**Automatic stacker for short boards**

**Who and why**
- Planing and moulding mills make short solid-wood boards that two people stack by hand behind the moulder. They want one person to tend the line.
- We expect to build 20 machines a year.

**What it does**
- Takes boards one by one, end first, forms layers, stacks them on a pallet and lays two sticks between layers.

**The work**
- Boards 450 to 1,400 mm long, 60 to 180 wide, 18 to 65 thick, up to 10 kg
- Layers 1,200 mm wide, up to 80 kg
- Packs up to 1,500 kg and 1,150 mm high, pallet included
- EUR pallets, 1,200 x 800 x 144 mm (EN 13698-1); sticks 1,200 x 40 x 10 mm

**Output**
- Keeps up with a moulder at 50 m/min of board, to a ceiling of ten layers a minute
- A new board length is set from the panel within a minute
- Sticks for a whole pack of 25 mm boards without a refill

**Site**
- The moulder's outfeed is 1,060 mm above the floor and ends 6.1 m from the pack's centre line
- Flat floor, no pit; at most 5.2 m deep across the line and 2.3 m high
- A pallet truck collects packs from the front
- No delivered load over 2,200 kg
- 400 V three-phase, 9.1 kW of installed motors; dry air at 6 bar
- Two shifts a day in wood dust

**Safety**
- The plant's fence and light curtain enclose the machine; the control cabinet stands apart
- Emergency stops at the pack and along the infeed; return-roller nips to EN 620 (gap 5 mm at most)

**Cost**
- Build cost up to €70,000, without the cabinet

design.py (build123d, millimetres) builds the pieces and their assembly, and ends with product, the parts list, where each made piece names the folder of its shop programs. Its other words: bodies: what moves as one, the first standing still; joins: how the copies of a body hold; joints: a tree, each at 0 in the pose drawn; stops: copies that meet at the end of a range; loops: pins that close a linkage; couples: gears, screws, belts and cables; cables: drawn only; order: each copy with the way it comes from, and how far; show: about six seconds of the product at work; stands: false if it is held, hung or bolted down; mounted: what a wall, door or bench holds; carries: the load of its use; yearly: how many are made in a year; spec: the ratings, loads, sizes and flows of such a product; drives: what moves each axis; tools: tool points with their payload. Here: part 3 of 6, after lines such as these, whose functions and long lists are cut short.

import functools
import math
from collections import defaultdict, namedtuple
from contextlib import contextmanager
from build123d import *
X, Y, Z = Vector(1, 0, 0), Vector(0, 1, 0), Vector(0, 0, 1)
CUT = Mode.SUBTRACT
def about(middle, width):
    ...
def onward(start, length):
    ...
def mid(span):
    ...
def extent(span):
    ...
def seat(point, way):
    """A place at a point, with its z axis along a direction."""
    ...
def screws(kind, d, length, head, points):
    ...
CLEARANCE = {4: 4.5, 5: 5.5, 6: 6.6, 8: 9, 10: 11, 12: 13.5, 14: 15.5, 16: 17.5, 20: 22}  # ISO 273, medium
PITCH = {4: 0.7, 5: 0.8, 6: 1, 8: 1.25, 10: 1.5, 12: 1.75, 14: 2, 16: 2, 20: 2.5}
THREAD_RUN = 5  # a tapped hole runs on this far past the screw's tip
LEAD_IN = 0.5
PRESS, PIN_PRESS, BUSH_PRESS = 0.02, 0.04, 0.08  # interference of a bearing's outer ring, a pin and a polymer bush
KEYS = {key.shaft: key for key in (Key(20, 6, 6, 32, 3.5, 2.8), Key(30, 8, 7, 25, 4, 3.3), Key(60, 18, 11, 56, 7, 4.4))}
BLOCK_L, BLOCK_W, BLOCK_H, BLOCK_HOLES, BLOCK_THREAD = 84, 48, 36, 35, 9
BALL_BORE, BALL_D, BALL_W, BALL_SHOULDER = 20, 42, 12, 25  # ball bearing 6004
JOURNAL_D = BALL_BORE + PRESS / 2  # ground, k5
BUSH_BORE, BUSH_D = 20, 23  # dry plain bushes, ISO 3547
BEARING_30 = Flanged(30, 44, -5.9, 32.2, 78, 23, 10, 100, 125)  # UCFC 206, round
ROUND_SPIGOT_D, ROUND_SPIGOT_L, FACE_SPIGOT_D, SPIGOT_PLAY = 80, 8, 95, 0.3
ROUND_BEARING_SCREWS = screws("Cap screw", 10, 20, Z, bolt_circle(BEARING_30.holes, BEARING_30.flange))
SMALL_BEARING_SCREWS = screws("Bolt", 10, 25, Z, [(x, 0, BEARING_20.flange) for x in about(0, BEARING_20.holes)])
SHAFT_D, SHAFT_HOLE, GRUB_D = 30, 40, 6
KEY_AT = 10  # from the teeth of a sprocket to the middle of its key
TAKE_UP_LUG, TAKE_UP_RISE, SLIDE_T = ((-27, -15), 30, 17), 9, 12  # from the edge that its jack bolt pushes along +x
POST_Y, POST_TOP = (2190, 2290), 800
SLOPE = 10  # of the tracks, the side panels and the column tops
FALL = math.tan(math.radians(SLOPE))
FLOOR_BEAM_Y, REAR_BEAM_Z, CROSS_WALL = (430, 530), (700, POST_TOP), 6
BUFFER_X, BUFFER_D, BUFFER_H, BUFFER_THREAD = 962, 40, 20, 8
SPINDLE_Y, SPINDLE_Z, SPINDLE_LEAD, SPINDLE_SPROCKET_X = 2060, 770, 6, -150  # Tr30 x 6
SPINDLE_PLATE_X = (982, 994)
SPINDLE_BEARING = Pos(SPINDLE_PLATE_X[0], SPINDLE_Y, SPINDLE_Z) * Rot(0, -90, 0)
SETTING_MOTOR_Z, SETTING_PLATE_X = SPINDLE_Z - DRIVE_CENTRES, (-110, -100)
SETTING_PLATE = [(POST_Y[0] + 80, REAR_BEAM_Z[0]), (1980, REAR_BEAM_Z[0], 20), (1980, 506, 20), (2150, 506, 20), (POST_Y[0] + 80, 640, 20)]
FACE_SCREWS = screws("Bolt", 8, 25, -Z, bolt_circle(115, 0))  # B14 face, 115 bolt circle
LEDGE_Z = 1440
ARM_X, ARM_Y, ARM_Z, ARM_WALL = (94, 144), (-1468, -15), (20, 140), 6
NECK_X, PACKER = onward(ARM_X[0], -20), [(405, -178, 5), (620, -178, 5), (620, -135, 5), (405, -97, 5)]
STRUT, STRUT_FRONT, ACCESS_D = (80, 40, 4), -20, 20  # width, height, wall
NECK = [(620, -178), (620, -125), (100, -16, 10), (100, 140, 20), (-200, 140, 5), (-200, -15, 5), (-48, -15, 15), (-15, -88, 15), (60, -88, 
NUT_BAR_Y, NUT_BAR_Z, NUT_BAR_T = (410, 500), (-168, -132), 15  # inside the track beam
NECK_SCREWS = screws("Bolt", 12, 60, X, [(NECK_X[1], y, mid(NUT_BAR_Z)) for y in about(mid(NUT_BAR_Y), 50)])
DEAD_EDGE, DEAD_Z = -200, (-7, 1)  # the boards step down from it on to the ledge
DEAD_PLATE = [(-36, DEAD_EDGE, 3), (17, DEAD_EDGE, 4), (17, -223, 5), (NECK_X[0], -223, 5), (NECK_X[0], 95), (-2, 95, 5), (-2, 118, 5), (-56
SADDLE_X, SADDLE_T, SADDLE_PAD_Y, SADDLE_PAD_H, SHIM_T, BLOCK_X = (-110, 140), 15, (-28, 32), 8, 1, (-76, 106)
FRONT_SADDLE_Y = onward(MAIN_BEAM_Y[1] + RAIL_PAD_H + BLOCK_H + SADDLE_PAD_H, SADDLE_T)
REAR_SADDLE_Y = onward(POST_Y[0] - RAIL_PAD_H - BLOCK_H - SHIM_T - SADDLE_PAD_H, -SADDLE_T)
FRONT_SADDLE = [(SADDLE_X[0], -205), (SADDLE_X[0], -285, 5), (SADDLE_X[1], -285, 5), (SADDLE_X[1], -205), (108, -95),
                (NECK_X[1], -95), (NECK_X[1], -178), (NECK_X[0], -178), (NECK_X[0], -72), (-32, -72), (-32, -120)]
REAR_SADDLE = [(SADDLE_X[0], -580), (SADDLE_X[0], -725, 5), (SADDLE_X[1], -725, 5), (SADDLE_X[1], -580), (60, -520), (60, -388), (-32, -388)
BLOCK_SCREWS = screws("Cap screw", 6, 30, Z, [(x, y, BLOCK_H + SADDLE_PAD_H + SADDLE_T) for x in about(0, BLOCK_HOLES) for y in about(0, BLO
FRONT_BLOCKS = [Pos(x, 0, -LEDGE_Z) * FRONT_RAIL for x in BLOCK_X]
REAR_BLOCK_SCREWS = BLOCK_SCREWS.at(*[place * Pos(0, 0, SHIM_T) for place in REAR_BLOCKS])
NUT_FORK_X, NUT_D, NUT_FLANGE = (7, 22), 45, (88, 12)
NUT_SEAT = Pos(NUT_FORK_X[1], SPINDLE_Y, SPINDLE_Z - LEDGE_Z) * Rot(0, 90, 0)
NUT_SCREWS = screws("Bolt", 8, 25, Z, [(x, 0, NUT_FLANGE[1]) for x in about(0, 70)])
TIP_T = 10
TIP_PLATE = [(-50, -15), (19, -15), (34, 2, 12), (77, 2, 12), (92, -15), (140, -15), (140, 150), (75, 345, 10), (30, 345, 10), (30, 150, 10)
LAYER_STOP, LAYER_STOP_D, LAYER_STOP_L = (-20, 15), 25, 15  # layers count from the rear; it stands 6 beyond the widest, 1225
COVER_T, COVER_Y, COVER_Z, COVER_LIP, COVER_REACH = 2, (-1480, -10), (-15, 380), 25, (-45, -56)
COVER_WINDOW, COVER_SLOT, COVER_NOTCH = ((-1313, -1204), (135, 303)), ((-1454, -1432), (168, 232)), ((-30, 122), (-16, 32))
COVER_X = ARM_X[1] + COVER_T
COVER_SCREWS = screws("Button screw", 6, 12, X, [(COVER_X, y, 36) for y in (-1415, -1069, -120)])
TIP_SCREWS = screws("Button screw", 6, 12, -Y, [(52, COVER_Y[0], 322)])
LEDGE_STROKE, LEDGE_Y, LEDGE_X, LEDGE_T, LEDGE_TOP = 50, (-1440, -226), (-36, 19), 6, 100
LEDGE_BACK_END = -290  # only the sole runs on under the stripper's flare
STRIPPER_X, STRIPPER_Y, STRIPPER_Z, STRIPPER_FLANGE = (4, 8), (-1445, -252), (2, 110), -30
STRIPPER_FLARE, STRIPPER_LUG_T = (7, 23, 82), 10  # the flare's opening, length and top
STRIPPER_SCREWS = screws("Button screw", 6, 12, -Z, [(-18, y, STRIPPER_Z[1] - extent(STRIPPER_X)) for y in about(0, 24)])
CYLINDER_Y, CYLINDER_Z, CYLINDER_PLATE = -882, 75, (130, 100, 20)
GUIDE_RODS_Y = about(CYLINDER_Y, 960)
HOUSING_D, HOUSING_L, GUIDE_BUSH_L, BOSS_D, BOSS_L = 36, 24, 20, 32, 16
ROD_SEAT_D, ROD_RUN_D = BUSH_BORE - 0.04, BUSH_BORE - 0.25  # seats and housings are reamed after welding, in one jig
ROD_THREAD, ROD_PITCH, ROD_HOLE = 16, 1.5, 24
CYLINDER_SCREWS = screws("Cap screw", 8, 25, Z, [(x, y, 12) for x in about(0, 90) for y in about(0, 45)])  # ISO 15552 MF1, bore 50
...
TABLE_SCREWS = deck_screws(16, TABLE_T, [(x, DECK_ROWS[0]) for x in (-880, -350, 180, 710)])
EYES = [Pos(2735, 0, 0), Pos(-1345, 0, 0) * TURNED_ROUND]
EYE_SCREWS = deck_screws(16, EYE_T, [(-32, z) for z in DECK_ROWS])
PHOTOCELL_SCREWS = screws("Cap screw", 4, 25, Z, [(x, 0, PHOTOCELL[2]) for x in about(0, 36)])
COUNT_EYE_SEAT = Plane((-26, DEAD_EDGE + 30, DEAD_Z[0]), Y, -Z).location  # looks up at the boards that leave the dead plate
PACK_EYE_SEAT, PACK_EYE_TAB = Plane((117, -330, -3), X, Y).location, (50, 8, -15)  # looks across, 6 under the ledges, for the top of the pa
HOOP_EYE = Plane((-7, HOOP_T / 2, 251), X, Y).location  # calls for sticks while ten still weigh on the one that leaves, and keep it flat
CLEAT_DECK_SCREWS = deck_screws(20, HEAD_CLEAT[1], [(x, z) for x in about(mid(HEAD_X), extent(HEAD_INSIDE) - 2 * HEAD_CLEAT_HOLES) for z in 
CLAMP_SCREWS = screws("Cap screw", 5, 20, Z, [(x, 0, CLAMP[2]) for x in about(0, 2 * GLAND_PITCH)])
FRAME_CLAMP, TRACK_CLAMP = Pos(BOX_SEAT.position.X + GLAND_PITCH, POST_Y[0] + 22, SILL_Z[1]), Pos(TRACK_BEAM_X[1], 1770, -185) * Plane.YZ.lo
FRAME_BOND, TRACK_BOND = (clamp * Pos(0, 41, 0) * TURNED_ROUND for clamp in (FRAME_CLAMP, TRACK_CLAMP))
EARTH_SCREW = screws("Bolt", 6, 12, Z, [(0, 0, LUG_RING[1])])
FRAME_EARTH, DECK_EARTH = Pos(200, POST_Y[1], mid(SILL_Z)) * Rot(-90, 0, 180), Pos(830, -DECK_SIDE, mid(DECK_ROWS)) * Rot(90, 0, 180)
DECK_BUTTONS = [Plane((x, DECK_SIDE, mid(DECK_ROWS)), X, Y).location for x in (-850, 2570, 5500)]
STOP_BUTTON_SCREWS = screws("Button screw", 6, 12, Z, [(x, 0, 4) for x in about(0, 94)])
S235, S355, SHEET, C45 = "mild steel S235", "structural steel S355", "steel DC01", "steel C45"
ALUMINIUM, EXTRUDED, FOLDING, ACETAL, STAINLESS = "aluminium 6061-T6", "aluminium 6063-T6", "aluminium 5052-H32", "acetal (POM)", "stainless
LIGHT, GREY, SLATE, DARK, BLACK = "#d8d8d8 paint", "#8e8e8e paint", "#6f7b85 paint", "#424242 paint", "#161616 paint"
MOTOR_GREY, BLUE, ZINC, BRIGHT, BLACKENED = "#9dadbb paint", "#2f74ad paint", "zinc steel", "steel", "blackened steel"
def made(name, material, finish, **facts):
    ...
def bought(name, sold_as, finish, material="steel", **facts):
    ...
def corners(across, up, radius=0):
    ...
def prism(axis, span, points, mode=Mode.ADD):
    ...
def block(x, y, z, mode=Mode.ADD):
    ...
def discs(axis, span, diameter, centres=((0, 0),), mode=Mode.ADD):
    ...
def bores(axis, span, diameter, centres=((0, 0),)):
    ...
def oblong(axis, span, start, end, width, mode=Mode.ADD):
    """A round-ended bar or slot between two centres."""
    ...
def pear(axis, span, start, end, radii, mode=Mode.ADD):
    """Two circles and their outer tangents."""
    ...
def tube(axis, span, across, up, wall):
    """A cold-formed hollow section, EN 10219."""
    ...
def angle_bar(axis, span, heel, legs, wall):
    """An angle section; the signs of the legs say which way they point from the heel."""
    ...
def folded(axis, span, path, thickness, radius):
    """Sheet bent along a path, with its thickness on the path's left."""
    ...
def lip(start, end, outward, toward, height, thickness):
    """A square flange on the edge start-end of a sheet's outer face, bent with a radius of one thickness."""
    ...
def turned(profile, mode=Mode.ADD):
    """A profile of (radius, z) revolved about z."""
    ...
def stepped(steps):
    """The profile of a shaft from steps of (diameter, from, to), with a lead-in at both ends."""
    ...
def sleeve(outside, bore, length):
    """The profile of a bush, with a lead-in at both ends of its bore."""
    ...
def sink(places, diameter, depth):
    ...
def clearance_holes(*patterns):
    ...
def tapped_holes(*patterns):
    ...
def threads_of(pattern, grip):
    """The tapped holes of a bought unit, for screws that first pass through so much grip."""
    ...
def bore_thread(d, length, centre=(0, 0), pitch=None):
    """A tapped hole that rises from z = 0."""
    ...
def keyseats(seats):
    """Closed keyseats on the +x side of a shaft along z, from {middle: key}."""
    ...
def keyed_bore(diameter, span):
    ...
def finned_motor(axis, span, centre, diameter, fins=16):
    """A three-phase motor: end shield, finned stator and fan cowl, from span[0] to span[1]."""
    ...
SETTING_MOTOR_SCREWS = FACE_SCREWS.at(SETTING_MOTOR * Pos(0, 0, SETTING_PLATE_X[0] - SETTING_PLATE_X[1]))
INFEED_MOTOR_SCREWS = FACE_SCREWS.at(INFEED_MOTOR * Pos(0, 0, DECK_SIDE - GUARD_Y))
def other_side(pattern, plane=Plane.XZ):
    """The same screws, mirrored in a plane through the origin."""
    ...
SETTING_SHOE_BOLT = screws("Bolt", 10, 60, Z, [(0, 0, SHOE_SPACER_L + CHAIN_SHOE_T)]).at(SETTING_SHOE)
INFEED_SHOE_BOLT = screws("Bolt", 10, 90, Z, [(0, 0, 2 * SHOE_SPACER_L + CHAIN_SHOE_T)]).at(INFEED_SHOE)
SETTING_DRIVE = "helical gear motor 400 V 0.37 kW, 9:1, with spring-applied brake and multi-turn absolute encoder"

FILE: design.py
@made("Spindle plate", S235, LIGHT)
def make_spindle_plate():
    with BuildPart() as part:
        prism("x", SPINDLE_PLATE_X, [(SPINDLE_Y - 40, SPINDLE_Z - 68, 10), (POST_Y[0], SPINDLE_Z - 100), (POST_Y[0], POST_TOP - 5), (SPINDLE_Y + 30, SPINDLE_Z + 68, 10), (SPINDLE_Y - 40, SPINDLE_Z + 68, 10)])
        tapped_holes(SMALL_BEARING_SCREWS.at(SPINDLE_BEARING))
    return part.part


@made("Setting motor plate", S235, LIGHT)
def make_setting_motor_plate():
    with BuildPart() as part:
        prism("x", SETTING_PLATE_X, SETTING_PLATE)
        bores("x", SETTING_PLATE_X, FACE_SPIGOT_D + SPIGOT_PLAY, [(SPINDLE_Y, SETTING_MOTOR_Z)])
        clearance_holes(SETTING_MOTOR_SCREWS)
        tapped_holes(SETTING_SHOE_BOLT)
    return part.part


def inline_gearmotor(diameter, gear, length):
    """A face-mounted gear case with its spigot, and the motor behind it along z."""
    turned([(0, -3), (FACE_SPIGOT_D / 2, -3), (FACE_SPIGOT_D / 2, 0), (diameter / 2 - 6, 0), (diameter / 2, 15), (diameter / 2, gear - 20), (diameter / 2 - 14, gear), (0, gear)])
    finned_motor("z", (gear, length), (0, 0), diameter)
    bores("z", (-3, 40), SHAFT_D + 0.1)
    tapped_holes(FACE_SCREWS._replace(length=15))


def output_shaft(diameter, length, key_at):
    with BuildPart() as part:
        turned(stepped([(diameter, -length, 39.9)]))
        keyseats({-key_at: KEYS[diameter]})
    return part.part


FACE_THREADS = threads_of(FACE_SCREWS._replace(length=15), 0)


@bought("Setting gearmotor", SETTING_DRIVE, MOTOR_GREY, grams=14000, threads=FACE_THREADS)
def make_setting_gearmotor():
    with BuildPart() as part:
        inline_gearmotor(145, 130, 370)
        prism("x", (55, 115), corners(about(0, 90), (170, 270), 8))
    return part.part


@bought("Setting output", SETTING_DRIVE, BRIGHT)
def make_setting_output():
    return output_shaft(SHAFT_D, 58, SETTING_PLATE_X[1] - SPINDLE_SPROCKET_X - KEY_AT)


# ================================================================ Tracks
TRACK_MOTOR = "parallel-shaft gear motor 400 V 0.37 kW, 10:1"
SIDE_MOTOR = "worm gear motor 400 V 0.25 kW, 6:1"
FEED_MOTOR = "servo gear motor 400 V 0.4 kW, planetary 10:1, with encoder"
GRIP_BELT = "side grip belt 76 x 8: separate foam cross ribs 6.5 high on a 1.5 fabric back, for pulleys from 40, spliced in place"


def down_slope(y, z):
    """How far down the track a plumb plane at the arm's y lies, at the track's height z."""
    return (y - TRACK_ORIGIN[1]) / math.cos(math.radians(SLOPE)) - z * FALL


def under_track(y):
    """The height of the track beam's underside at the arm's y."""
    return TRACK_ORIGIN[2] - (y - TRACK_ORIGIN[1]) * FALL + TRACK_BEAM_Z[0] / math.cos(math.radians(SLOPE))


@made("Right track beam", S235, LIGHT)
def make_right_track_beam():
    with BuildPart() as part:
        tube("y", (0, TRACK_L), TRACK_BEAM_X, TRACK_BEAM_Z, TRACK_BEAM_WALL)
        ends = corners((FRONT_SADDLE_Y[1], REAR_SADDLE_Y[0]), (TRACK_BEAM_Z[0] - 1, 0))
        prism("x", about(0, 200), [(down_slope(y, z), z) for y, z, _ in ends], Mode.INTERSECT)
        clearance_holes(NECK_SCREWS.at(TRACK.inverse()))
        tapped_holes(CLAMP_SCREWS.at(TRACK_CLAMP), EARTH_SCREW.at(TRACK_BOND))
    return part.part


@made("Left track beam", S235, LIGHT)
def make_left_track_beam():
    right = make_right_track_beam()
    with BuildPart() as part:
        add(right)
        mirror(about=Plane.YZ, mode=Mode.REPLACE)
    return part.part


@made("Nut bar", S235, LIGHT)
def make_nut_bar():
    with BuildPart() as part:
        prism("x", onward(TRACK_BEAM_X[1] - TRACK_BEAM_WALL, -NUT_BAR_T), corners(NUT_BAR_Y, NUT_BAR_Z, 4))
        tapped_holes(NECK_SCREWS)
    return part.part


@made("Front saddle", S235, LIGHT)
def make_front_saddle():
    with BuildPart() as part:
        prism("y", FRONT_SADDLE_Y, FRONT_SADDLE)
        clearance_holes(BLOCK_SCREWS.at(*FRONT_BLOCKS))
    return part.part


@made("Rear saddle", S235, LIGHT)
def make_rear_saddle():
    with BuildPart() as part:
        prism("y", REAR_SADDLE_Y, REAR_SADDLE)
        clearance_holes(REAR_BLOCK_SCREWS)
    return part.part


@made("Saddle shim", SHEET, ZINC)
def make_saddle_shim():
    """Its gauge is picked to suit the span between the rails of the welded frame."""
    with BuildPart() as part:
        prism("y", onward(REAR_SADDLE_Y[1] + SADDLE_PAD_H, SHIM_T), corners((BLOCK_X[0] - 28, BLOCK_X[1] + 28), about(mid(REAR_BEAM_Z) - LEDGE_Z, BLOCK_W - 1), 4))
        clearance_holes(REAR_BLOCK_SCREWS)
    return part.part


@made("Nut fork", S235, LIGHT)
def make_nut_fork():
    with BuildPart() as part:
        front, rear, z = SPINDLE_Y - 30, REAR_SADDLE_Y[0], SPINDLE_Z - LEDGE_Z
        prism("x", NUT_FORK_X, [(front, z - 52, 5), (rear, z - 52), (rear, under_track(rear)), (front, under_track(front))])
        oblong("x", NUT_FORK_X, (SPINDLE_Y, z), (front - NUT_D, z), NUT_D + 1, CUT)
        tapped_holes(NUT_SCREWS.at(NUT_SEAT))
    return part.part


@made("Belt bed", S235, LIGHT)
def make_belt_bed():
    with BuildPart() as part:
        tube("y", BED_Y, BED_X, BED_Z, BED_WALL)
    return part.part


@made("Bed spacer", S235, LIGHT)
def make_bed_spacer():
    with BuildPart() as part:
        block((BED_X[1], TRACK_BEAM_X[0]), about(0, 60), BED_SPACER_Z)
    return part.part


@made("Idler plate", S235, LIGHT)
def make_idler_plate():
    with BuildPart() as part:
        prism("x", IDLER_PLATE_X, corners(*IDLER_PLATE, 5))
        tapped_holes(IDLER_SLIDE_SCREWS)
    return part.part


@made("Idler slide", S235, ZINC)
def make_idler_slide():
    """Carries the track's idler; a jack bolt pushes it out to tension the belt."""
    with BuildPart() as part:
        prism("x", IDLER_SLIDE_X, corners(IDLER_SLIDE_Y, about(TRACK_AXLE_Z, 40), 8))
        ends = [(place.position.Y + shift, TRACK_AXLE_Z) for place, shift in zip(IDLER_SLIDE_SCREWS.places, TRACK_TAKE_UP)]
        oblong("x", IDLER_SLIDE_X, *ends, CLEARANCE[IDLER_SLIDE_SCREWS.d], CUT)
        clearance_holes(TRACK_AXLE_SCREW)
    return part.part


@made("Motor slide", S235, ZINC)
def make_motor_slide():
    """Carries the motor of a side belt or a feed belt; a jack bolt pushes it out to tension the belt."""
    with BuildPart() as part:
        prism("z", (0, SLIDE_T), corners(about(0, MOTOR_SLIDE_W), MOTOR_SLIDE_Y, 6))
        bores("z", (0, SLIDE_T), OUTPUT_HOLE)
        for x, y, _ in (place.position for place in MOTOR_SLIDE_SCREWS.places):
            oblong("z", (0, SLIDE_T), *[(x, y - shift) for shift in BELT_TAKE_UP], CLEARANCE[MOTOR_SLIDE_SCREWS.d], CUT)
        tapped_holes(SIDE_DRIVE_SCREWS.at(Pos(0, 0, SLIDE_T)))
    return part.part


def slide_seat(place, span):
    """The slot for a motor's shaft, and the tapped holes for its slide."""
    x, y, _ = place.position
    oblong("z", span, *[(x, y + shift) for shift in BELT_TAKE_UP], OUTPUT_HOLE, CUT)
    tapped_holes(MOTOR_SLIDE_SCREWS.at(place))


@made("Track drive plate", S235, LIGHT)
def make_track_drive_plate():
    with BuildPart() as part:
        prism("x", PULLEY_PLATE_X, DRIVE_PLATE)
        bores("x", PULLEY_PLATE_X, SHAFT_HOLE + 0.3, [(TRACK_L, TRACK_AXLE_Z)])
        clearance_holes(TRACK_DRIVE_SCREWS.at(TRACK_DRIVE))
    return part.part


def crowned(diameter, width):
    """The rim of a flat-belt pulley, which falls away toward both edges."""
    return [(diameter / 2 - 0.4, 0), (diameter / 2, width / 4), (diameter / 2, 3 * width / 4), (diameter / 2 - 0.4, width)]


def idler_pulley(diameter, width):
    """A pulley with a seat for a ball bearing in each end."""
    bearing, web = (BALL_D - PRESS) / 2, BALL_D / 2 - 3
    with BuildPart() as part:
        turned([*crowned(diameter, width), (bearing + LEAD_IN, width), (bearing, width - LEAD_IN), (bearing, width - BALL_W), (web, width - BALL_W),
                (web, BALL_W), (bearing, BALL_W), (bearing, LEAD_IN), (bearing + LEAD_IN, 0)])
    return part.part


def idler_axle(width, start, end):
    """An axle with a shoulder for each bearing of a pulley that lies from z = 0 to its width."""
    turned(stepped([(JOURNAL_D, start, BALL_W), (BALL_SHOULDER, BALL_W, width - BALL_W), (JOURNAL_D, width - BALL_W, end)]))


def flat_belt(axis, width, ends, pulley, thickness):
    with BuildPart() as part:
        oblong(axis, about(0, width), *ends, pulley + 2 * thickness)
        oblong(axis, about(0, width), *ends, pulley, CUT)
    return part.part


TRACK_PULLEY_X = about(TRACK_BELT_X, TRACK_PULLEY_W)
TRACK_STAND_OFF = TRACK_PULLEY_X[0] - IDLER_SLIDE_X[1]
SIDE_STAND_OFF = (extent(SIDE_Z) - SIDE_PULLEY_W) / 2 - SIDE_T
AXLE_THREAD = 20


@made("Track idler", ALUMINIUM, "aluminium")
def make_track_idler():
    return idler_pulley(TRACK_PULLEY_D, TRACK_PULLEY_W)


@made("Side idler", ALUMINIUM, "aluminium")
def make_side_idler():
    return idler_pulley(SIDE_PULLEY_D, SIDE_PULLEY_W)


@made("Track axle", C45, BLACKENED)
def make_track_axle():
    with BuildPart() as part:
        idler_axle(TRACK_PULLEY_W, -TRACK_STAND_OFF, TRACK_PULLEY_W + 1)
        bores("z", onward(-TRACK_STAND_OFF, AXLE_THREAD), TRACK_AXLE_SCREW.d)
    return part.part


def upright_axle(stand_off):
    with BuildPart() as part:
        end = SIDE_PULLEY_W + stand_off
        idler_axle(SIDE_PULLEY_W, -stand_off, end)
        bores("z", onward(-stand_off, AXLE_THREAD), SIDE_AXLE_SCREWS.d)
        bores("z", onward(end, -AXLE_THREAD), SIDE_AXLE_SCREWS.d)
    return part.part


@made("Side axle", C45, BLACKENED)
def make_side_axle():
    return upright_axle(SIDE_STAND_OFF)


@made("Feed axle", C45, BLACKENED)
def make_feed_axle():
    return upright_axle(FEED_STAND_OFF)


@made("Track pulley", ALUMINIUM, "aluminium")
def make_track_pulley():
    with BuildPart() as part:
        hub, end, bore = PULLEY_HUB[0] / 2, TRACK_PULLEY_W + PULLEY_HUB[1], BALL_BORE / 2
        turned([*crowned(TRACK_PULLEY_D, TRACK_PULLEY_W), (hub, TRACK_PULLEY_W), (hub, end), (bore, end), (bore, LEAD_IN), (bore + LEAD_IN, 0)])
        keyed_bore(BALL_BORE, (0, end))
        bores("x", (-hub, 0), GRUB_D, [(0, end - PULLEY_HUB[1] / 2)])
    return part.part


@made("Side pulley", ALUMINIUM, "aluminium")
def make_side_pulley():
    with BuildPart() as part:
        bore, relief, hub = BALL_BORE / 2, 16, SIDE_HUB_L
        turned([*crowned(SIDE_PULLEY_D, SIDE_PULLEY_W), (relief, SIDE_PULLEY_W), (relief, hub), (bore, hub), (bore, LEAD_IN), (bore + LEAD_IN, 0)])
        keyed_bore(BALL_BORE, (0, hub))
        bores("x", (-SIDE_PULLEY_D, 0), GRUB_D, [(0, SIDE_PULLEY_W / 3)])
    return part.part


@bought("Track belt", "endless flat belt 50 x 2, white polyurethane", "#f0f0f0 plastic", "TPU")
def make_track_belt():
    return flat_belt("x", TRACK_BELT_W, [(y, TRACK_AXLE_Z) for y in (0, TRACK_L)], TRACK_PULLEY_D, BELT_T)


@bought("Side belt", f"{GRIP_BELT}, 3040 long", "#d0d0d0 plastic", "foam")
def make_side_belt():
    with BuildPart() as part:
        for radius, mode in ((SIDE_PULLEY_D / 2 + SIDE_BELT_T, Mode.ADD), (SIDE_PULLEY_D / 2, CUT)):
            with BuildSketch() as run:
                Polygon((SIDE_AXLE_X, SIDE_AXLES_Y[0]), (SIDE_AXLE_X + SIDE_FLARE, SIDE_AXLES_Y[1]), (SIDE_AXLE_X, SIDE_THROAT_Y), align=None)
                offset(amount=radius)
            extrude(run.sketch, SIDE_BELT_W / 2, both=True, mode=mode)
    return part.part

@bought("Feed belt", f"{GRIP_BELT}, 692 long", "#d0d0d0 plastic", "foam")
def make_feed_belt():
    """It draws the boards off the crest and pushes each clear of the dead plate; stopped, it holds the next layer back."""
    return flat_belt("z", SIDE_BELT_W, [(SIDE_AXLE_X, y) for y in FEED_AXLES_Y], SIDE_PULLEY_D, SIDE_BELT_T)


TRACK_MOTOR_THREADS = threads_of(TRACK_DRIVE_SCREWS, 10)


@bought("Right track gearmotor", TRACK_MOTOR, MOTOR_GREY, grams=15000, threads=TRACK_MOTOR_THREADS)
def make_right_track_gearmotor():
    with BuildPart() as part:
        prism("z", (0, 110), TRACK_GEAR)
        discs("z", (-3, 0), SHAFT_HOLE)  # spigot
        discs("z", (110, 170), 110, [TRACK_MOTOR_AT])
        finned_motor("z", (170, 420), TRACK_MOTOR_AT, 130)
        prism("y", onward(TRACK_MOTOR_AT[1] + 45, 45), corners(about(TRACK_MOTOR_AT[0], 80), (130, 215), 8))  # terminal box
        bores("z", (-3, 40), BALL_BORE + 0.1)
        tapped_holes(TRACK_DRIVE_SCREWS)
    return part.part


@bought("Left track gearmotor", TRACK_MOTOR, MOTOR_GREY, grams=15000, threads=threads_of(other_side(TRACK_DRIVE_SCREWS, Plane.YZ), 10))
def make_left_track_gearmotor():
    right = make_right_track_gearmotor()
    with BuildPart() as part:
        add(right)
        mirror(about=Plane.YZ, mode=Mode.REPLACE)
    return part.part


@bought("Track output", TRACK_MOTOR, BRIGHT)
def make_track_output():
    return output_shaft(BALL_BORE, 82, TRACK_KEY_AT)


@made("Right side channel", S235, LIGHT)
def make_right_side_channel():
    """Open toward the boards; it houses the belt that grips their ends."""
    with BuildPart() as part:
        (inner, outer), (low, high) = SIDE_X, SIDE_Z
        folded("y", SIDE_Y, [(inner, low), (outer, low), (outer, high), (inner, high)], SIDE_T, SIDE_T)
        slide_seat(SIDE_SLIDE, onward(high, -SIDE_T))
        clearance_holes(SIDE_AXLE_SCREWS)
    return part.part


@made("Left side channel", S235, LIGHT)
def make_left_side_channel():
    right = make_right_side_channel()
    with BuildPart() as part:
        add(right)
        mirror(about=Plane.YZ, mode=Mode.REPLACE)
    return part.part


@made("Side bed", S235, LIGHT)
def make_side_bed():
    """Backs the belt, so that its foam is squeezed against the boards."""
    with BuildPart() as part:
        block(onward(SIDE_BED_X, SIDE_BED_T), (SIDE_AXLES_Y[0] + BED_GAP, SIDE_THROAT_Y), (SIDE_Z[0] + SIDE_T, SIDE_Z[1] - SIDE_T - 0.5))
    return part.part


def funnel(opening):
    """Its upstand steers the boards' ends in between the side belts."""
    throat, mouth, base, inner = Vector(FUNNEL_THROAT), Vector(opening), TRACK_BEAM_Z[1], TRACK_BEAM_X[0] + 2 * TRACK_BEAM_WALL
    out = (mouth - throat).cross(Z).normalized()
    square = [tuple(end - out * ((end.X - inner) / out.X))[:2] for end in (mouth, throat)]
    prism("z", onward(base, FUNNEL_T), [FUNNEL_THROAT, opening, *square])
    lip(throat + Z * base, mouth + Z * base, out, Z, FUNNEL_H, FUNNEL_T)


@made("Right funnel", S235, LIGHT)
def make_right_funnel():
    with BuildPart() as part:
        funnel(RIGHT_MOUTH)
    return part.part


@made("Left funnel", S235, LIGHT)
def make_left_funnel():
    with BuildPart() as part:
        funnel(LEFT_MOUTH)
        mirror(about=Plane.YZ, mode=Mode.REPLACE)
    return part.part


@made("Channel foot", S235, LIGHT)
def make_channel_foot():
    with BuildPart() as part:
        prism("z", (TRACK_BEAM_Z[1], SIDE_Z[0]), corners(SIDE_FOOT[0], about(0, SIDE_FOOT[1]), 3))
    return part.part


@bought("Side gearmotor", SIDE_MOTOR, "#b4bfc9 paint", "aluminium", grams=6500)
def make_side_gearmotor():
    with BuildPart() as part:
        prism("z", (0, 8), corners(about(0, 48), about(0, 114), 8))
        discs("z", (8, 63), 46)
        prism("y", about(0, 66), corners(about(0, 76), (63, SIDE_MOTOR_RISE + 36), 12))  # worm case
        discs("x", (38, 75), 60, [(0, SIDE_MOTOR_RISE)])
        finned_motor("x", (75, 245), (0, SIDE_MOTOR_RISE), 120)
        prism("y", (45, 90), corners((100, 175), about(SIDE_MOTOR_RISE, 70), 6))  # terminal box
        bores("z", (0, 40), BALL_BORE + 0.1)
        clearance_holes(SIDE_DRIVE_SCREWS)
    return part.part


@bought("Side output", SIDE_MOTOR, BRIGHT)
def make_side_output():
    return output_shaft(BALL_BORE, 74, SIDE_KEY_AT)


@bought("Feed gearmotor", FEED_MOTOR, BLACK, "aluminium", grams=2600)
def make_feed_gearmotor():
    with BuildPart() as part:
        prism("z", (0, 8), corners(about(0, FEED_MOTOR_W), about(0, 114), 8))
        discs("z", (8, 75), FEED_MOTOR_W - 2)
        prism("z", (75, FEED_MOTOR_H), corners(about(0, FEED_MOTOR_W), about(0, FEED_MOTOR_W), 6))
        discs("x", (0, FEED_PLUG[0]), 20, [FEED_PLUG[1:]])  # keyed socket
        bores("z", (0, 40), BALL_BORE + 0.1)
        clearance_holes(SIDE_DRIVE_SCREWS)
    return part.part


@bought("Feed output", FEED_MOTOR, BRIGHT)
def make_feed_output():
    return output_shaft(BALL_BORE, 74, SIDE_KEY_AT)


# ================================================================ Arms and ledges
@made("Neck plate", S355, LIGHT)
def make_neck_plate():
    with BuildPart() as part:
        prism("x", NECK_X, NECK)
        clearance_holes(NECK_SCREWS)
    return part.part


@made("Neck packer", S235, LIGHT)
def make_neck_packer():
    with BuildPart() as part:
        prism("x", (TRACK_BEAM_X[1], NECK_X[0]), PACKER)
        clearance_holes(NECK_SCREWS)
    return part.part


@made("Neck strut", S235, LIGHT)
def make_neck_strut():
    """Carries the track beam on along the neck plate, and stiffens it sideways and in twist."""
    with BuildPart() as part:
        width, height, wall = STRUT
        tube("y", about(0, 800), onward(NECK_X[0], -width), onward(TRACK_BEAM_Z[1], -height), wall)
        ends = corners((STRUT_FRONT, FRONT_SADDLE_Y[0]), (TRACK_BEAM_Z[0], 0))
        prism("x", about(0, 200), [(down_slope(y, z), z) for y, z, _ in ends], Mode.INTERSECT)
        bores("z", TRACK_BEAM_Z, ACCESS_D, [(NECK_X[0] - width / 2, SIDE_AXLES_Y[0])])  # for the side axle's screw and its driver
    return part.part


@made("Dead plate", S235, LIGHT)
def make_dead_plate():
    """The feed belt slides the boards over it, from the track to the ledge."""
    with BuildPart() as part:
        prism("z", DEAD_Z, DEAD_PLATE)
        clearance_holes(FEED_AXLE_SCREWS)
        tapped_holes(PHOTOCELL_SCREWS.at(COUNT_EYE_SEAT))
    return part.part


@made("Feed bed", S235, LIGHT)
def make_feed_bed():
    with BuildPart() as part:
        span = (FEED_AXLES_Y[0] + BED_GAP, FEED_AXLES_Y[1] - BED_GAP)
        block(onward(SIDE_BED_X, SIDE_BED_T), span, (DEAD_Z[1], FEED_TOP_Z[0]))
    return part.part


@made("Feed top plate", S235, LIGHT)
def make_feed_top_plate():
    with BuildPart() as part:
        prism("z", FEED_TOP_Z, corners(FEED_TOP_X, FEED_TOP_Y, 5))
        slide_seat(FEED_SLIDE, FEED_TOP_Z)
        clearance_holes(FEED_AXLE_SCREWS)
        tapped_holes(SKID_SCREWS)
    return part.part


@made("Hold-down skid", S235, ZINC)
def make_hold_down_skid():
    """Set 2 above the boards, it keeps them flat over the crest and the dead plate."""
    with BuildPart() as part:
        prism("x", SKID_X, SKID)
        for _, y, z in (place.position for place in SKID_SCREWS.places):
            oblong("x", SKID_X, *[(y, z - shift) for shift in SKID_SETTING], CLEARANCE[SKID_SCREWS.d], CUT)
    return part.part


@made("Photocell tab", S235, LIGHT)
def make_photocell_tab():
    with BuildPart() as part:
        (x, y, _), (width, thickness, bottom) = PACK_EYE_SEAT.position, PACK_EYE_TAB
        prism("y", onward(y, -thickness), corners(about(x, width), (bottom, ARM_Z[0]), 3))
        tapped_holes(PHOTOCELL_SCREWS.at(PACK_EYE_SEAT))
    return part.part


@made("Right arm beam", S355, LIGHT)
def make_right_arm_beam():
    with BuildPart() as part:
        tube("y", ARM_Y, ARM_X, ARM_Z, ARM_WALL)
        bores("x", ARM_X, ROD_HOLE, [(CYLINDER_Y, CYLINDER_Z)])
        bores("x", onward(ARM_X[0], ARM_WALL), BUSH_BORE, [(y, CYLINDER_Z) for y in GUIDE_RODS_Y])
        bores("z", onward(ARM_Z[0], ARM_WALL), PIN_THREAD, [(CRANK_X, y) for y in CRANKS_Y])
        clearance_holes(GUIDE_ROD_SCREWS)
        tapped_holes(COVER_SCREWS, VALVE_SCREWS.at(VALVE_SEAT))
    return part.part


@made("Left arm beam", S355, LIGHT)
def make_left_arm_beam():
    right = make_right_arm_beam()
    with BuildPart() as part:
        add(right)
        mirror(about=Plane.YZ, mode=Mode.REPLACE)
    return part.part


@made("Tip plate", S235, LIGHT)
def make_tip_plate():
    with BuildPart() as part:
        prism("y", onward(ARM_Y[0], -TIP_T), TIP_PLATE)
        bores("y", onward(ARM_Y[0], -TIP_T), BUFFER_THREAD, [LAYER_STOP])
        tapped_holes(TIP_SCREWS)
    return part.part


@made("Right cover", SHEET, SLATE)
def make_right_cover():
    with BuildPart() as part:
        bend, sheet, end = 2 * COVER_T, onward(COVER_X, -COVER_T), onward(COVER_Y[0], COVER_T)
        front, top = COVER_Y[0] + bend, COVER_Z[1] - bend
        prism("x", sheet, corners((front, COVER_Y[1]), (COVER_Z[0], top)))
        lip((COVER_X, front + 2, top), (COVER_X, COVER_Y[1], top), Z, -X, COVER_LIP, COVER_T)
        lip((COVER_X, front, COVER_Z[0]), (COVER_X, front, top - 2), -Y, -X, COVER_X - COVER_REACH[1], COVER_T)
        prism("y", end, [(COVER_REACH[1], 100), (COVER_REACH[0], 142), (COVER_REACH[0], top - 16), (COVER_REACH[0] + 16, top), (COVER_REACH[1], top)], CUT)
        prism("y", end, corners(*COVER_NOTCH), CUT)
        prism("x", sheet, corners(*COVER_WINDOW, 6), CUT)
        prism("x", sheet, corners(*COVER_SLOT, 10), CUT)
        prism("x", sheet, corners(about(CYLINDER_Y, CYLINDER_PLATE[0] + 3), about(CYLINDER_Z, CYLINDER_PLATE[1] + 3), 26), CUT)  # it comes off over the cylinder
        bores("x", sheet, 16, [(y, CYLINDER_Z) for y in GUIDE_RODS_Y])
        bores("x", sheet, GROMMET_HOLE, GROMMETS)
        clearance_holes(COVER_SCREWS, TIP_SCREWS)
    return part.part


@made("Left cover", SHEET, SLATE)
def make_left_cover():
    right = make_right_cover()
    with BuildPart() as part:
        add(right)
        mirror(about=Plane.YZ, mode=Mode.REPLACE)
    return part.part


@bought("Grommet", "cable grommet for a 16 mm hole, bore 9", "#6f7b85 rubber", "rubber EPDM")
def make_grommet():
    with BuildPart() as part:
        turned(stepped([(GROMMET_HOLE + 1.5, -COVER_T - 2, -COVER_T), (GROMMET_HOLE, -COVER_T, 0), (21, 0, 2)]))
        bores("z", (-COVER_T - 2, 2), 9)
    return part.part


@made("Right ledge", S235, ZINC)
def make_right_ledge():
    with BuildPart() as part:
        folded("y", LEDGE_Y, [(LEDGE_X[0], -LEDGE_T), (LEDGE_X[1], -LEDGE_T), (LEDGE_X[1], LEDGE_TOP)], LEDGE_T, 8)
        block((0, LEDGE_X[1]), (LEDGE_BACK_END, LEDGE_Y[1]), (-LEDGE_T, LEDGE_TOP), CUT)
        bores("x", onward(LEDGE_X[1], -LEDGE_T), ROD_HOLE, [(y, CYLINDER_Z) for y in GUIDE_RODS_Y])
        tapped_holes(COUPLING_SCREWS.at(COUPLING_SEAT))
    return part.part


@made("Left ledge", S235, ZINC)
def make_left_ledge():
    right = make_right_ledge()
    with BuildPart() as part:
        add(right)
        mirror(about=Plane.YZ, mode=Mode.REPLACE)
    return part.part


@made("Right stripper", S235, ZINC)
def make_right_stripper():
    """Stands 4 from the boards' ends, and holds them while the ledge is drawn out under it."""
    with BuildPart() as part:
        thickness, back, (low, high), end = extent(STRIPPER_X), STRIPPER_X[1], STRIPPER_Z, STRIPPER_Y[1]
        opening, length, top = STRIPPER_FLARE
        root = end - length - 2 * thickness
        folded("y", STRIPPER_Y, [(back, low), (back, high), (STRIPPER_FLANGE, high)], thickness, thickness)
        block(STRIPPER_X, (root, end), (low, top + thickness + 1), CUT)
        folded("z", (low, top), [(back, root), (back, end - length), (back + opening, end)], thickness, thickness)
        bores("x", STRIPPER_X, ROD_HOLE, [(y, CYLINDER_Z) for y in GUIDE_RODS_Y])  # the guide rods go in through them
        clearance_holes(STRIPPER_SCREWS.at(*[Pos(0, y, 0) for y in HOOPS_Y]))
    return part.part


@made("Left stripper", S235, ZINC)
def make_left_stripper():
    right = make_right_stripper()
    with BuildPart() as part:
        add(right)
        mirror(about=Plane.YZ, mode=Mode.REPLACE)
    return part.part


@made("Stripper lug", S235, LIGHT)
def make_stripper_lug():
    with BuildPart() as part:
        block((STRIPPER_FLANGE, STRIPPER_X[1]), about(0, HOOP_GAP), onward(STRIPPER_Z[1], STRIPPER_LUG_T))
        tapped_holes(STRIPPER_SCREWS)
    return part.part


@made("Bush housing", S235, ZINC)
def make_bush_housing():
    with BuildPart() as part:
        turned(sleeve(HOUSING_D, BUSH_D, HOUSING_L))
    return part.part


@bought("Rod coupling", "flanged floating coupling for a piston rod M16 x 1.5, radial play 1.5", ZINC, threads=bore_thread(ROD_THREAD, BOSS_L, pitch=ROD_PITCH))
def make_rod_coupling():
    with BuildPart() as part:
        prism("z", (0, COUPLING[2]), corners(about(0, COUPLING[0]), about(0, COUPLING[1]), 6))
        discs("z", (0, BOSS_L), BOSS_D)
        bores("z", (0, BOSS_L), ROD_THREAD)
        clearance_holes(COUPLING_SCREWS)
    return part.part


CRANK_REACH = CRANK_LONG * math.cos(math.radians(CRANK_ANGLE))


@made("Ledge tab", S235, ZINC)
def make_ledge_tab():
    with BuildPart() as part:
        pin = CRANK_X - LEDGE_STROKE / 2
        prism("z", (0, TAB_T), [(LEDGE_X[1], CRANK_REACH - 14), (pin + 8.5, CRANK_REACH - 14, 6), (pin + 8.5, CRANK_LONG + 14, 6), (LEDGE_X[1], CRANK_LONG + 14)])
        oblong("z", (0, TAB_T), (pin, CRANK_REACH - 1), (pin, CRANK_LONG + 1), PIN_D + 0.2, CUT)
    return part.part


@made("Bell crank", S355, ZINC)
def make_bell_crank():
    """Two of them and a tie rod keep the ledge parallel."""
    with BuildPart() as part:
        pear("z", (0, LINK_T), (0, 0), (0, CRANK_LONG), (12, LINK_W / 2))
        oblong("z", (0, LINK_T), (0, 0), (-CRANK_SHORT, 0), LINK_W)
        bores("z", (0, LINK_T), PIN_D)
        bores("z", (0, LINK_T), PIN_THREAD, [(0, CRANK_LONG), (-CRANK_SHORT, 0)])
    return part.part


@made("Tie rod", S355, ZINC)
def make_tie_rod():
    with BuildPart() as part:
        ends = [(0, 0), (0, extent(CRANKS_Y))]
        oblong("z", (0, LINK_T), *ends, LINK_W + 2)
        bores("z", (0, LINK_T), PIN_D, ends)
    return part.part


@made("Guide rod", STAINLESS, "stainless steel")
def make_guide_rod():
    with BuildPart() as part:
        held = extent(ARM_X) - ARM_WALL + 1
        turned(stepped([(ROD_SEAT_D, 0, held), (ROD_RUN_D, held, ARM_X[1] - ARM_WALL - LEDGE_X[1] + 4)]))
        bores("z", (0, AXLE_THREAD), GUIDE_ROD_SCREWS.d)
    return part.part


@bought("Guide bush", "dry polymer plain bush 20 x 23 x 20", "#d8d2b0 plastic", ACETAL)
def make_guide_bush():
    with BuildPart() as part:
        discs("z", (0, GUIDE_BUSH_L), BUSH_D + BUSH_PRESS)
        bores("z", (0, GUIDE_BUSH_L), BUSH_BORE + 0.04)
    return part.part


@made("Cylinder plate", S235, "#6a6a6a paint")
def make_cylinder_plate():
    with BuildPart() as part:
        prism("z", (-CYLINDER_PLATE[2], 0), corners(about(0, CYLINDER_PLATE[0]), about(0, CYLINDER_PLATE[1]), 25))
        bores("z", (-CYLINDER_PLATE[2], 0), 40.5)
        tapped_holes(CYLINDER_SCREWS.at(Pos(0, 0, -THREAD_RUN)))
    return part.part


LEDGE_CYLINDER = "pneumatic cylinder ISO 15552, bore 50, stroke 50, cushioned, front flange, extended rod, two reed switches"
STICK_AIR_CYLINDER = "compact pneumatic cylinder ISO 21287, bore 32, stroke 50, two reed switches"
LEDGE_ROD_END = LEDGE_X[1] - ARM_X[1] - CYLINDER_PLATE[2] + 1
LEDGE_PORTS, STICK_PORTS = (28, 152), (12, 82)
STICK_ROD_END = STICK_BRACKET_X[0] - PUSH_LUG_X[1]


@bought("Ledge cylinder", LEDGE_CYLINDER, "aluminium", "aluminium", grams=1700)
def make_ledge_cylinder():
    with BuildPart() as part:
        prism("z", (0, 12), corners(about(0, 110), about(0, 66), 5))
        prism("z", (12, 168), corners(about(0, 58), about(0, 58), 14))
        for port in LEDGE_PORTS:
            prism("z", about(port, 32), corners(about(0, 65), about(0, 65), 7))
            discs("y", (30, 48), 16, [(0, port)])  # G1/4 throttle fitting
        discs("z", (12, 168), 11, [(x, y) for x in about(0, 46.5) for y in about(0, 46.5)])
        discs("z", (-14, 0), 40)
        bores("z", (-14, 50), 20.1)
        bores("z", (50, 50 + 30 + LEDGE_STROKE), 50)
        clearance_holes(CYLINDER_SCREWS)
    return part.part


@bought("Ledge piston", LEDGE_CYLINDER, "chrome", threads=[{"male": True, "d": ROD_THREAD, "pitch": ROD_PITCH, "from": [0, 0, LEDGE_ROD_END + 32], "to": [0, 0, LEDGE_ROD_END]}])
def make_ledge_piston():
    with BuildPart() as part:
        turned(stepped([(ROD_THREAD, LEDGE_ROD_END, LEDGE_ROD_END + 32), (20, LEDGE_ROD_END + 32, 50), (49.9, 50, 80)]))
    return part.part


@bought("Valve block", "valve terminal 24 V 4 W, two 5/2 solenoid valves with check valves, sensor inputs, M12 plug", "#303030 plastic", "aluminium", grams=450)
def make_valve_block():
    with BuildPart() as part:
        prism("z", (0, VALVE[2]), corners(about(0, VALVE[0]), about(0, VALVE[1]), 3))
        clearance_holes(VALVE_SCREWS)
    return part.part


# ================================================================ Stick magazines
def hoop(rib):
    span = about(0, HOOP_T)
    prism("y", span, HOOP_BOW + rib)
    prism("y", span, corners(*HOOP_WINDOW, 4), CUT)
    bores("y", span, DUCT_D, [HOOP_DUCT])
    bores("y", span, HOOP_HOLE_D, HOOP_HOLES)


@made("Plain hoop", S235, LIGHT)
def make_plain_hoop():
    with BuildPart() as part:
        hoop(LOW_RIB)
        tapped_holes(PHOTOCELL_SCREWS.at(HOOP_EYE))
    return part.part


@made("Bearing hoop", S235, LIGHT)
def make_bearing_hoop():
    with BuildPart() as part:
        hoop(HIGH_RIB)
        bores("y", about(0, HOOP_T), BUSH_D, [(ROCK_X, ROCK_Z)])
    return part.part


@made("Hoop web", S235, LIGHT)
def make_hoop_web():
    with BuildPart() as part:
        prism("x", HOOP_WEB_X, corners(about(0, HOOP_GAP), HOOP_WEB_Z))
        for window in HOOP_WEB_WINDOWS:
            prism("x", HOOP_WEB_X, corners(about(0, HOOP_GAP - 18), window, 5), CUT)
        clearance_holes(INNER_GUIDE_SCREWS)
    return part.part


@made("Stick shelf", S235, LIGHT)
def make_stick_shelf():
    with BuildPart() as part:
        block(SHELF_X, about(0, HOOP_GAP), onward(SHELF_Z, -SHELF_T))
    return part.part


@made("Outer stick guide", S235, LIGHT)
def make_outer_stick_guide():
    with BuildPart() as part:
        prism("x", OUTER_GUIDE[0], corners(*OUTER_GUIDE[1:], 4))
    return part.part


@made("Inner stick guide", S235, LIGHT)
def make_inner_stick_guide():
    """Its lower edge lets one stick out and holds back the next."""
    with BuildPart() as part:
        prism("x", INNER_GUIDE[0], corners(*INNER_GUIDE[1:], 4))
        tapped_holes(INNER_GUIDE_SCREWS)
    return part.part


@made("Stick pusher", S235, ZINC)
def make_stick_pusher():
    """Thinner than the thinnest stick, which is 8. Its nose goes back 2 behind the outer guide, so that the pile drops."""
    with BuildPart() as part:
        prism("z", onward(PUSH_BAR_Z[0], -PUSHER_T), corners(PUSHER_X, about(0, HOOP_GAP - 1.5), 3))
        tapped_holes(PUSHER_SCREWS)
    return part.part


@made("Push bar", S235, ZINC)
def make_push_bar():
    with BuildPart() as part:
        prism("z", PUSH_BAR_Z, corners(PUSH_BAR_X, PUSH_BAR_Y, 3))
        prism("z", PUSH_BAR_Z, corners((PUSH_LUG_X[0] - 6, mid(PUSH_BAR_X)), about(STICK_CYLINDER_Y, 50), 3))
        clearance_holes(PUSHER_SCREWS.at(*[Pos(0, y, 0) for y in HOOPS_Y]))
    return part.part


@made("Cylinder bracket", S235, LIGHT)
def make_cylinder_bracket():
    with BuildPart() as part:
        (front, rear), top = about(STICK_CYLINDER_Y, 60), STICK_CYLINDER_Z + 30
        prism("x", STICK_BRACKET_X, [(front, ARM_Z[1]), (rear, ARM_Z[1]), (rear, top, 6), (front, top, 6)])
        clearance_holes(STICK_CYLINDER_SCREWS.at(STICK_CYLINDER))
    return part.part


@made("Push lug", S235, ZINC)
def make_push_lug():
    with BuildPart() as part:
        (front, rear), top = about(STICK_CYLINDER_Y, 36), STICK_CYLINDER_Z + 16
        prism("x", PUSH_LUG_X, [(front, PUSH_BAR_Z[1]), (rear, PUSH_BAR_Z[1]), (rear, top, 10), (front, top, 10)])
        clearance_holes(PUSH_LUG_SCREW)
    return part.part


@made("Pin lug", S235, ZINC)
def make_pin_lug():
    with BuildPart() as part:
        (inner, outer), top = PUSH_BAR_X, LEVER_PIN[1] + 13
        prism("y", about(0, PIN_LUG_T), [(inner, PUSH_BAR_Z[1]), (outer, PUSH_BAR_Z[1]), (outer, top, 8), (inner, top, 8)])
        bores("y", about(0, PIN_LUG_T), PIN_D - PIN_PRESS, [LEVER_PIN])
    return part.part


@made("Rock shaft", STAINLESS, "stainless steel")
def make_rock_shaft():
    """Ground bar. Its levers make the three pushers move as one."""
    with BuildPart() as part:
        turned(stepped([(BUSH_BORE, *ROCK_Y)]))
        bores("x", about(0, LEVER_HUB), CROSS_PIN_D, [(0, y) for y in LEVERS_Y])
    return part.part


@made("Rock lever", S235, ZINC)
def make_rock_lever():
    with BuildPart() as part:
        span, near, far = about(0, LEVER_T), ROCK_Z - LEVER_PIN[1], math.dist((ROCK_X, ROCK_Z), LEVER_PIN)
        pear("y", span, (0, 0), (0, -far - 4), (LEVER_HUB / 2, 13))
        bores("y", span, BUSH_BORE)
        oblong("y", span, (0, 1 - near), (0, -far - 1), PIN_D + 0.4, CUT)
        bores("x", about(0, LEVER_HUB + 2), CROSS_PIN_D)
    return part.part


@bought("Rock bush", "dry polymer flanged bush 20 x 23 x 7.5, bore D11 once pressed in", "#d8d2b0 plastic", ACETAL)
def make_rock_bush():
    """The three seats are reamed in line after welding."""
    with BuildPart() as part:
        bore, seat_radius = BUSH_BORE / 2 + 0.09, (BUSH_D + BUSH_PRESS) / 2
        turned([(bore, -HOOP_T), (seat_radius, -HOOP_T), (seat_radius, 0), (15, 0), (15, 1.5), (bore, 1.5)])
    return part.part


@bought("Cross pin", "spring pin ISO 8752 5 x 40", BLACKENED)
def make_cross_pin():
    with BuildPart() as part:
        turned(stepped([(CROSS_PIN_D + PIN_PRESS, *about(0, CROSS_PIN_L))]))
    return part.part


@bought("Stick cylinder", STICK_AIR_CYLINDER, "aluminium", "aluminium", grams=400, threads=threads_of(STICK_CYLINDER_SCREWS, 6))
def make_stick_cylinder():
    with BuildPart() as part:
        prism("z", (0, STICK_CYLINDER_L), corners(about(0, 47), about(0, 47), 5))
        discs("y", (20, 33), 12, [(0, port) for port in STICK_PORTS])  # G1/8 fittings
        bores("z", (16, 16 + 12 + STICK_STROKE), 32)
        bores("z", (16, STICK_CYLINDER_L), 12.1)
        tapped_holes(STICK_CYLINDER_SCREWS)
    return part.part


@bought("Stick piston", STICK_AIR_CYLINDER, "chrome", threads=[{"male": False, "d": 8, "pitch": PITCH[8], "from": [0, 0, STICK_ROD_END], "to": [0, 0, STICK_ROD_END - 16]}])
def make_stick_piston():
    with BuildPart() as part:
        turned(stepped([(31.9, 16, 28), (12, 28, STICK_ROD_END)]))
        bores("z", onward(STICK_ROD_END, -16), 8)
    return part.part


# ================================================================ Infeed conveyor
INFEED_DRIVE = "helical gear motor 400 V 1.5 kW, 3.8:1, with incremental encoder"
RETURN_UNIT = "conveyor roller 50 x 200 on sealed ball bearings, axle tapped M8"
TAIL_TENSIONER = Pos(TENSIONER_X, -DECK_SIDE, mid(DECK_ROWS)) * Rot(90, 0, 0)

def deck(span):
    """A length of the hollow deck profile, with the tapped holes for all that hangs on it."""
    (low, high), inner = DECK_Z, DECK_SIDE - DUCT_DEPTH
    side = [(DECK_SIDE, low), (DECK_SIDE, DUCT_Z[0]), (inner, DUCT_Z[0]), (inner, DUCT_Z[1]), (DECK_SIDE, DUCT_Z[1]), (DECK_SIDE, high)]
    room = [(inner - 4, low + 4), (inner - 4, DUCT_Z[1] + 10), (DECK_SIDE - 12, DUCT_Z[1] + 10), (DECK_SIDE - 12, high - 5)]
    both = [LEG_SCREWS.at(*[Pos(x, 0, 0) for x in TRESTLES_X]), HANGER_SCREWS.at(*[Pos(x, 0, 0) for x in RETURNS_X]), SPLICE_SCREWS.at(Pos(SPLICE_X, 0, 0)),
            DRIVE_PLATE_SCREWS, TAIL_PLATE_SCREWS, TENSIONER_SCREWS.at(TAIL_TENSIONER)]
    patterns = [*both, *map(other_side, both), TABLE_SCREWS, EARTH_SCREW.at(DECK_EARTH), EYE_SCREWS.at(*EYES), LANE_BRACKET_SCREWS.at(*[Pos(x, 0, 0) for x in LANE_BRACKETS_X]),
                other_side(FENCE_SCREWS.at(*[Pos(x, 0, 0) for posts in FENCE_POSTS_X for x in posts])), other_side(CLEAT_DECK_SCREWS), STOP_BUTTON_SCREWS.at(*DECK_BUTTONS)]
    with BuildPart() as part:
        for half, mode in ((side, Mode.ADD), (room, CUT)):
            prism("x", span, half + [(-y, z) for y, z in reversed(half)], mode)
        for pattern in patterns:
            for place in pattern.places:
                if span[0] < place.position.X < span[1]:
                    sink([place], pattern.d, abs(place.position.Y) - inner)
    return part.part


@made("Front deck", EXTRUDED, "#2e2c31 paint")
def make_front_deck():
    return deck((DECK_X[0], SPLICE_X))


@made("Tail deck", EXTRUDED, "#2e2c31 paint")
def make_tail_deck():
    return deck((SPLICE_X, DECK_X[1]))


@bought("Cable duct", "self-adhesive PVC trunking 25 x 14", "#f0f0f0 plastic", "PVC")
def make_cable_duct():
    with BuildPart() as part:
        span = (DUCT_GAP / 2, DUCT_PITCH - DUCT_GAP / 2)
        block(span, onward(-DECK_SIDE, DUCT_DEPTH), about(mid(DUCT_Z), 25))
        block(span, onward(1.5 - DECK_SIDE, DUCT_DEPTH - 3), about(mid(DUCT_Z), 22), CUT)
    return part.part


@made("Splice plate", S235, LIGHT)
def make_splice_plate():
    with BuildPart() as part:
        prism("y", onward(-DECK_SIDE, -SPLICE[2]), corners(about(0, SPLICE[0]), about(mid(DECK_ROWS), SPLICE[1]), 5))
        clearance_holes(SPLICE_SCREWS)
    return part.part


LEG_LINE = [(-LEG_SPREAD, LEG_BOTTOM), (-LEG_SPREAD, LEG_KNEES[1]), (-DECK_SIDE, LEG_KNEES[0])]


@made("Trestle leg", S235, LIGHT)
def make_trestle_leg():
    with BuildPart() as part:
        folded("x", about(0, TRESTLE_W), [*LEG_LINE, (-DECK_SIDE, DECK_Z[1] - 4)], LEG_T, LEG_T)
        clearance_holes(LEG_SCREWS)
        for x, _, z in (place.position for place in SHOE_SCREWS.places):
            oblong("y", onward(-LEG_SPREAD, -LEG_T), (x, z - 12), (x, z + 12), CLEARANCE[SHOE_SCREWS.d], CUT)
    return part.part


@made("Trestle web", S235, LIGHT)
def make_trestle_web():
    with BuildPart() as part:
        span, inner = about(0, LEG_T), LEG_SPREAD - LEG_FLANGE
        half = [(-inner, RUNG_Z[0], 6), (-inner, LEG_BOTTOM), LEG_LINE[0], (*LEG_LINE[1], 20), LEG_LINE[2], (-DECK_SIDE, YOKE_Z[1])]
        window = [(-inner, RUNG_Z[1], 6), (-inner, LEG_KNEES[1] - 8), (LEG_FLANGE - DECK_SIDE, YOKE_Z[0] - 18, 6)]
        for points, mode in ((half, Mode.ADD), (window, CUT)):
            prism("x", span, points + [(-y, *rest) for y, *rest in reversed(points)], mode)
    return part.part


@made("Jack tab", S235, LIGHT)
def make_jack_tab():
    with BuildPart() as part:
        (left, right), root = about(0, JACK_TAB[0]), -LEG_SPREAD - LEG_T
        prism("z", onward(JACK_Z, JACK_TAB[2]), [(left, root), (left + 12, root - JACK_TAB[1], 10), (right - 12, root - JACK_TAB[1], 10), (right, root)])
        tapped_holes(JACK_SCREW)
    return part.part


@made("Shoe plate", S235, ZINC)
def make_shoe_plate():
    with BuildPart() as part:
        prism("z", (0, SHOE[2]), corners(about(0, SHOE[0]), about(SHOE_POST[1] / 2 - LEG_SPREAD, SHOE[1]), 5))
        bores("z", (0, SHOE[2]), 14, [(x, -LEG_SPREAD - 22) for x in about(0, 170)])  # for M12 floor anchors
    return part.part


@made("Shoe post", S235, ZINC)
def make_shoe_post():
    with BuildPart() as part:
        prism("y", onward(-LEG_SPREAD, SHOE_POST[1]), corners(about(0, SHOE_POST[0]), (SHOE[2], SHOE_POST[2])))
        tapped_holes(SHOE_SCREWS)
    return part.part


def drum_plate(points, drum_x):
    """A plate on the deck's near side that carries a drum's bearing."""
    span = onward(-DECK_SIDE, -END_PLATE_T)
    prism("y", span, points)
    bores("y", span, ROUND_SPIGOT_D + SPIGOT_PLAY, [(drum_x, DRUM_Z)])
    tapped_holes(ROUND_BEARING_SCREWS.at(seat((drum_x, span[0], DRUM_Z), -Y)))


@made("Near drum plate", S235, LIGHT)
def make_near_drum_plate():
    with BuildPart() as part:
        span, (run, width) = onward(-DECK_SIDE, -END_PLATE_T), NEAR_PLATE_SLOT
        drum_plate(NEAR_DRIVE_PLATE, DRUMS_X[0])
        prism("y", span, corners(*NEAR_PLATE_WINDOW, 4), CUT)
        for x, z in NEAR_PLATE_SLOTS:
            oblong("y", span, *[(end, z) for end in about(x, run)], width, CUT)
        clearance_holes(DRIVE_PLATE_SCREWS)
    return part.part


@made("Far drum plate", S235, LIGHT)
def make_far_drum_plate():
    with BuildPart() as part:
        drum_plate(FAR_DRIVE_PLATE, DRUMS_X[0])
        clearance_holes(DRIVE_PLATE_SCREWS)
        mirror(about=Plane.XZ, mode=Mode.REPLACE)
        bores("y", (DECK_SIDE, GUARD_Y), FACE_SPIGOT_D + SPIGOT_PLAY, [(INFEED_MOTOR_X, INFEED_MOTOR_Z)])
        clearance_holes(INFEED_MOTOR_SCREWS)
        tapped_holes(INFEED_SHOE_BOLT)
    return part.part


@made("Tail plate", S235, LIGHT)
def make_tail_plate():
    with BuildPart() as part:
        drum_plate(corners(TAIL_PLATE_X, TAIL_PLATE_Z, 8), DRUMS_X[1])
        for z in DECK_ROWS:
            oblong("y", onward(-DECK_SIDE, -END_PLATE_T), *[(x + shift, z) for x, shift in zip(TAIL_SCREWS_X, TAKE_UP)], CLEARANCE[TAIL_PLATE_SCREWS.d], CUT)
    return part.part


@made("Tension lug", S235, LIGHT)
def make_tension_lug():
    with BuildPart() as part:
        prism("x", onward(TENSIONER_X + TENSION_REACH, TENSION_LUG[0]), corners(onward(-DECK_SIDE - END_PLATE_T, -TENSION_LUG[1]), about(mid(DECK_ROWS), TENSION_LUG[2])))
    return part.part


BELT_TENSION_BOLT, CHAIN_TENSION_BOLT = (screws("Bolt", 8, length, -X, [(TENSION_REACH - length, 0, TENSION_Z)]) for length in (110, 70))


@made("Tensioner", S235, LIGHT)
def make_tensioner():
    with BuildPart() as part:
        leg, wall, length = TENSIONER
        angle_bar("y", about(0, length), (0, 0), (-leg, leg), wall)
        clearance_holes(TENSIONER_SCREWS)
        tapped_holes(CHAIN_TENSION_BOLT)
    return part.part


@made("Drum shell", S355, BLACKENED)
def make_drum_shell():
    with BuildPart() as part:
        turned([*crowned(DRUM_D, INFEED_W), (DRUM_BORE / 2, INFEED_W), (DRUM_BORE / 2, 0)])
    return part.part


@made("Drum disc", S235, BLACKENED)
def make_drum_disc():
    with BuildPart() as part:
        discs("z", about(0, DRUM_DISC_T), DRUM_BORE - 0.3)
        bores("z", about(0, DRUM_DISC_T), DRUM_SEAT_D + 0.3)
    return part.part


DRUM_SHOULDER = DECK_SIDE + END_PLATE_T + BEARING_30.ring_foot
DRUM_END = DECK_SIDE + END_PLATE_T + round(BEARING_30.ring_top) + 1
DRUM_KEYS = {KEY_AT - INFEED_CHAIN_Y: KEYS[SHAFT_D]}


def drum_shaft(far_end):
    turned(stepped([(SHAFT_D, -far_end, -DRUM_SHOULDER), (DRUM_SEAT_D, -DRUM_SHOULDER, DRUM_SHOULDER), (SHAFT_D, DRUM_SHOULDER, DRUM_END)]))
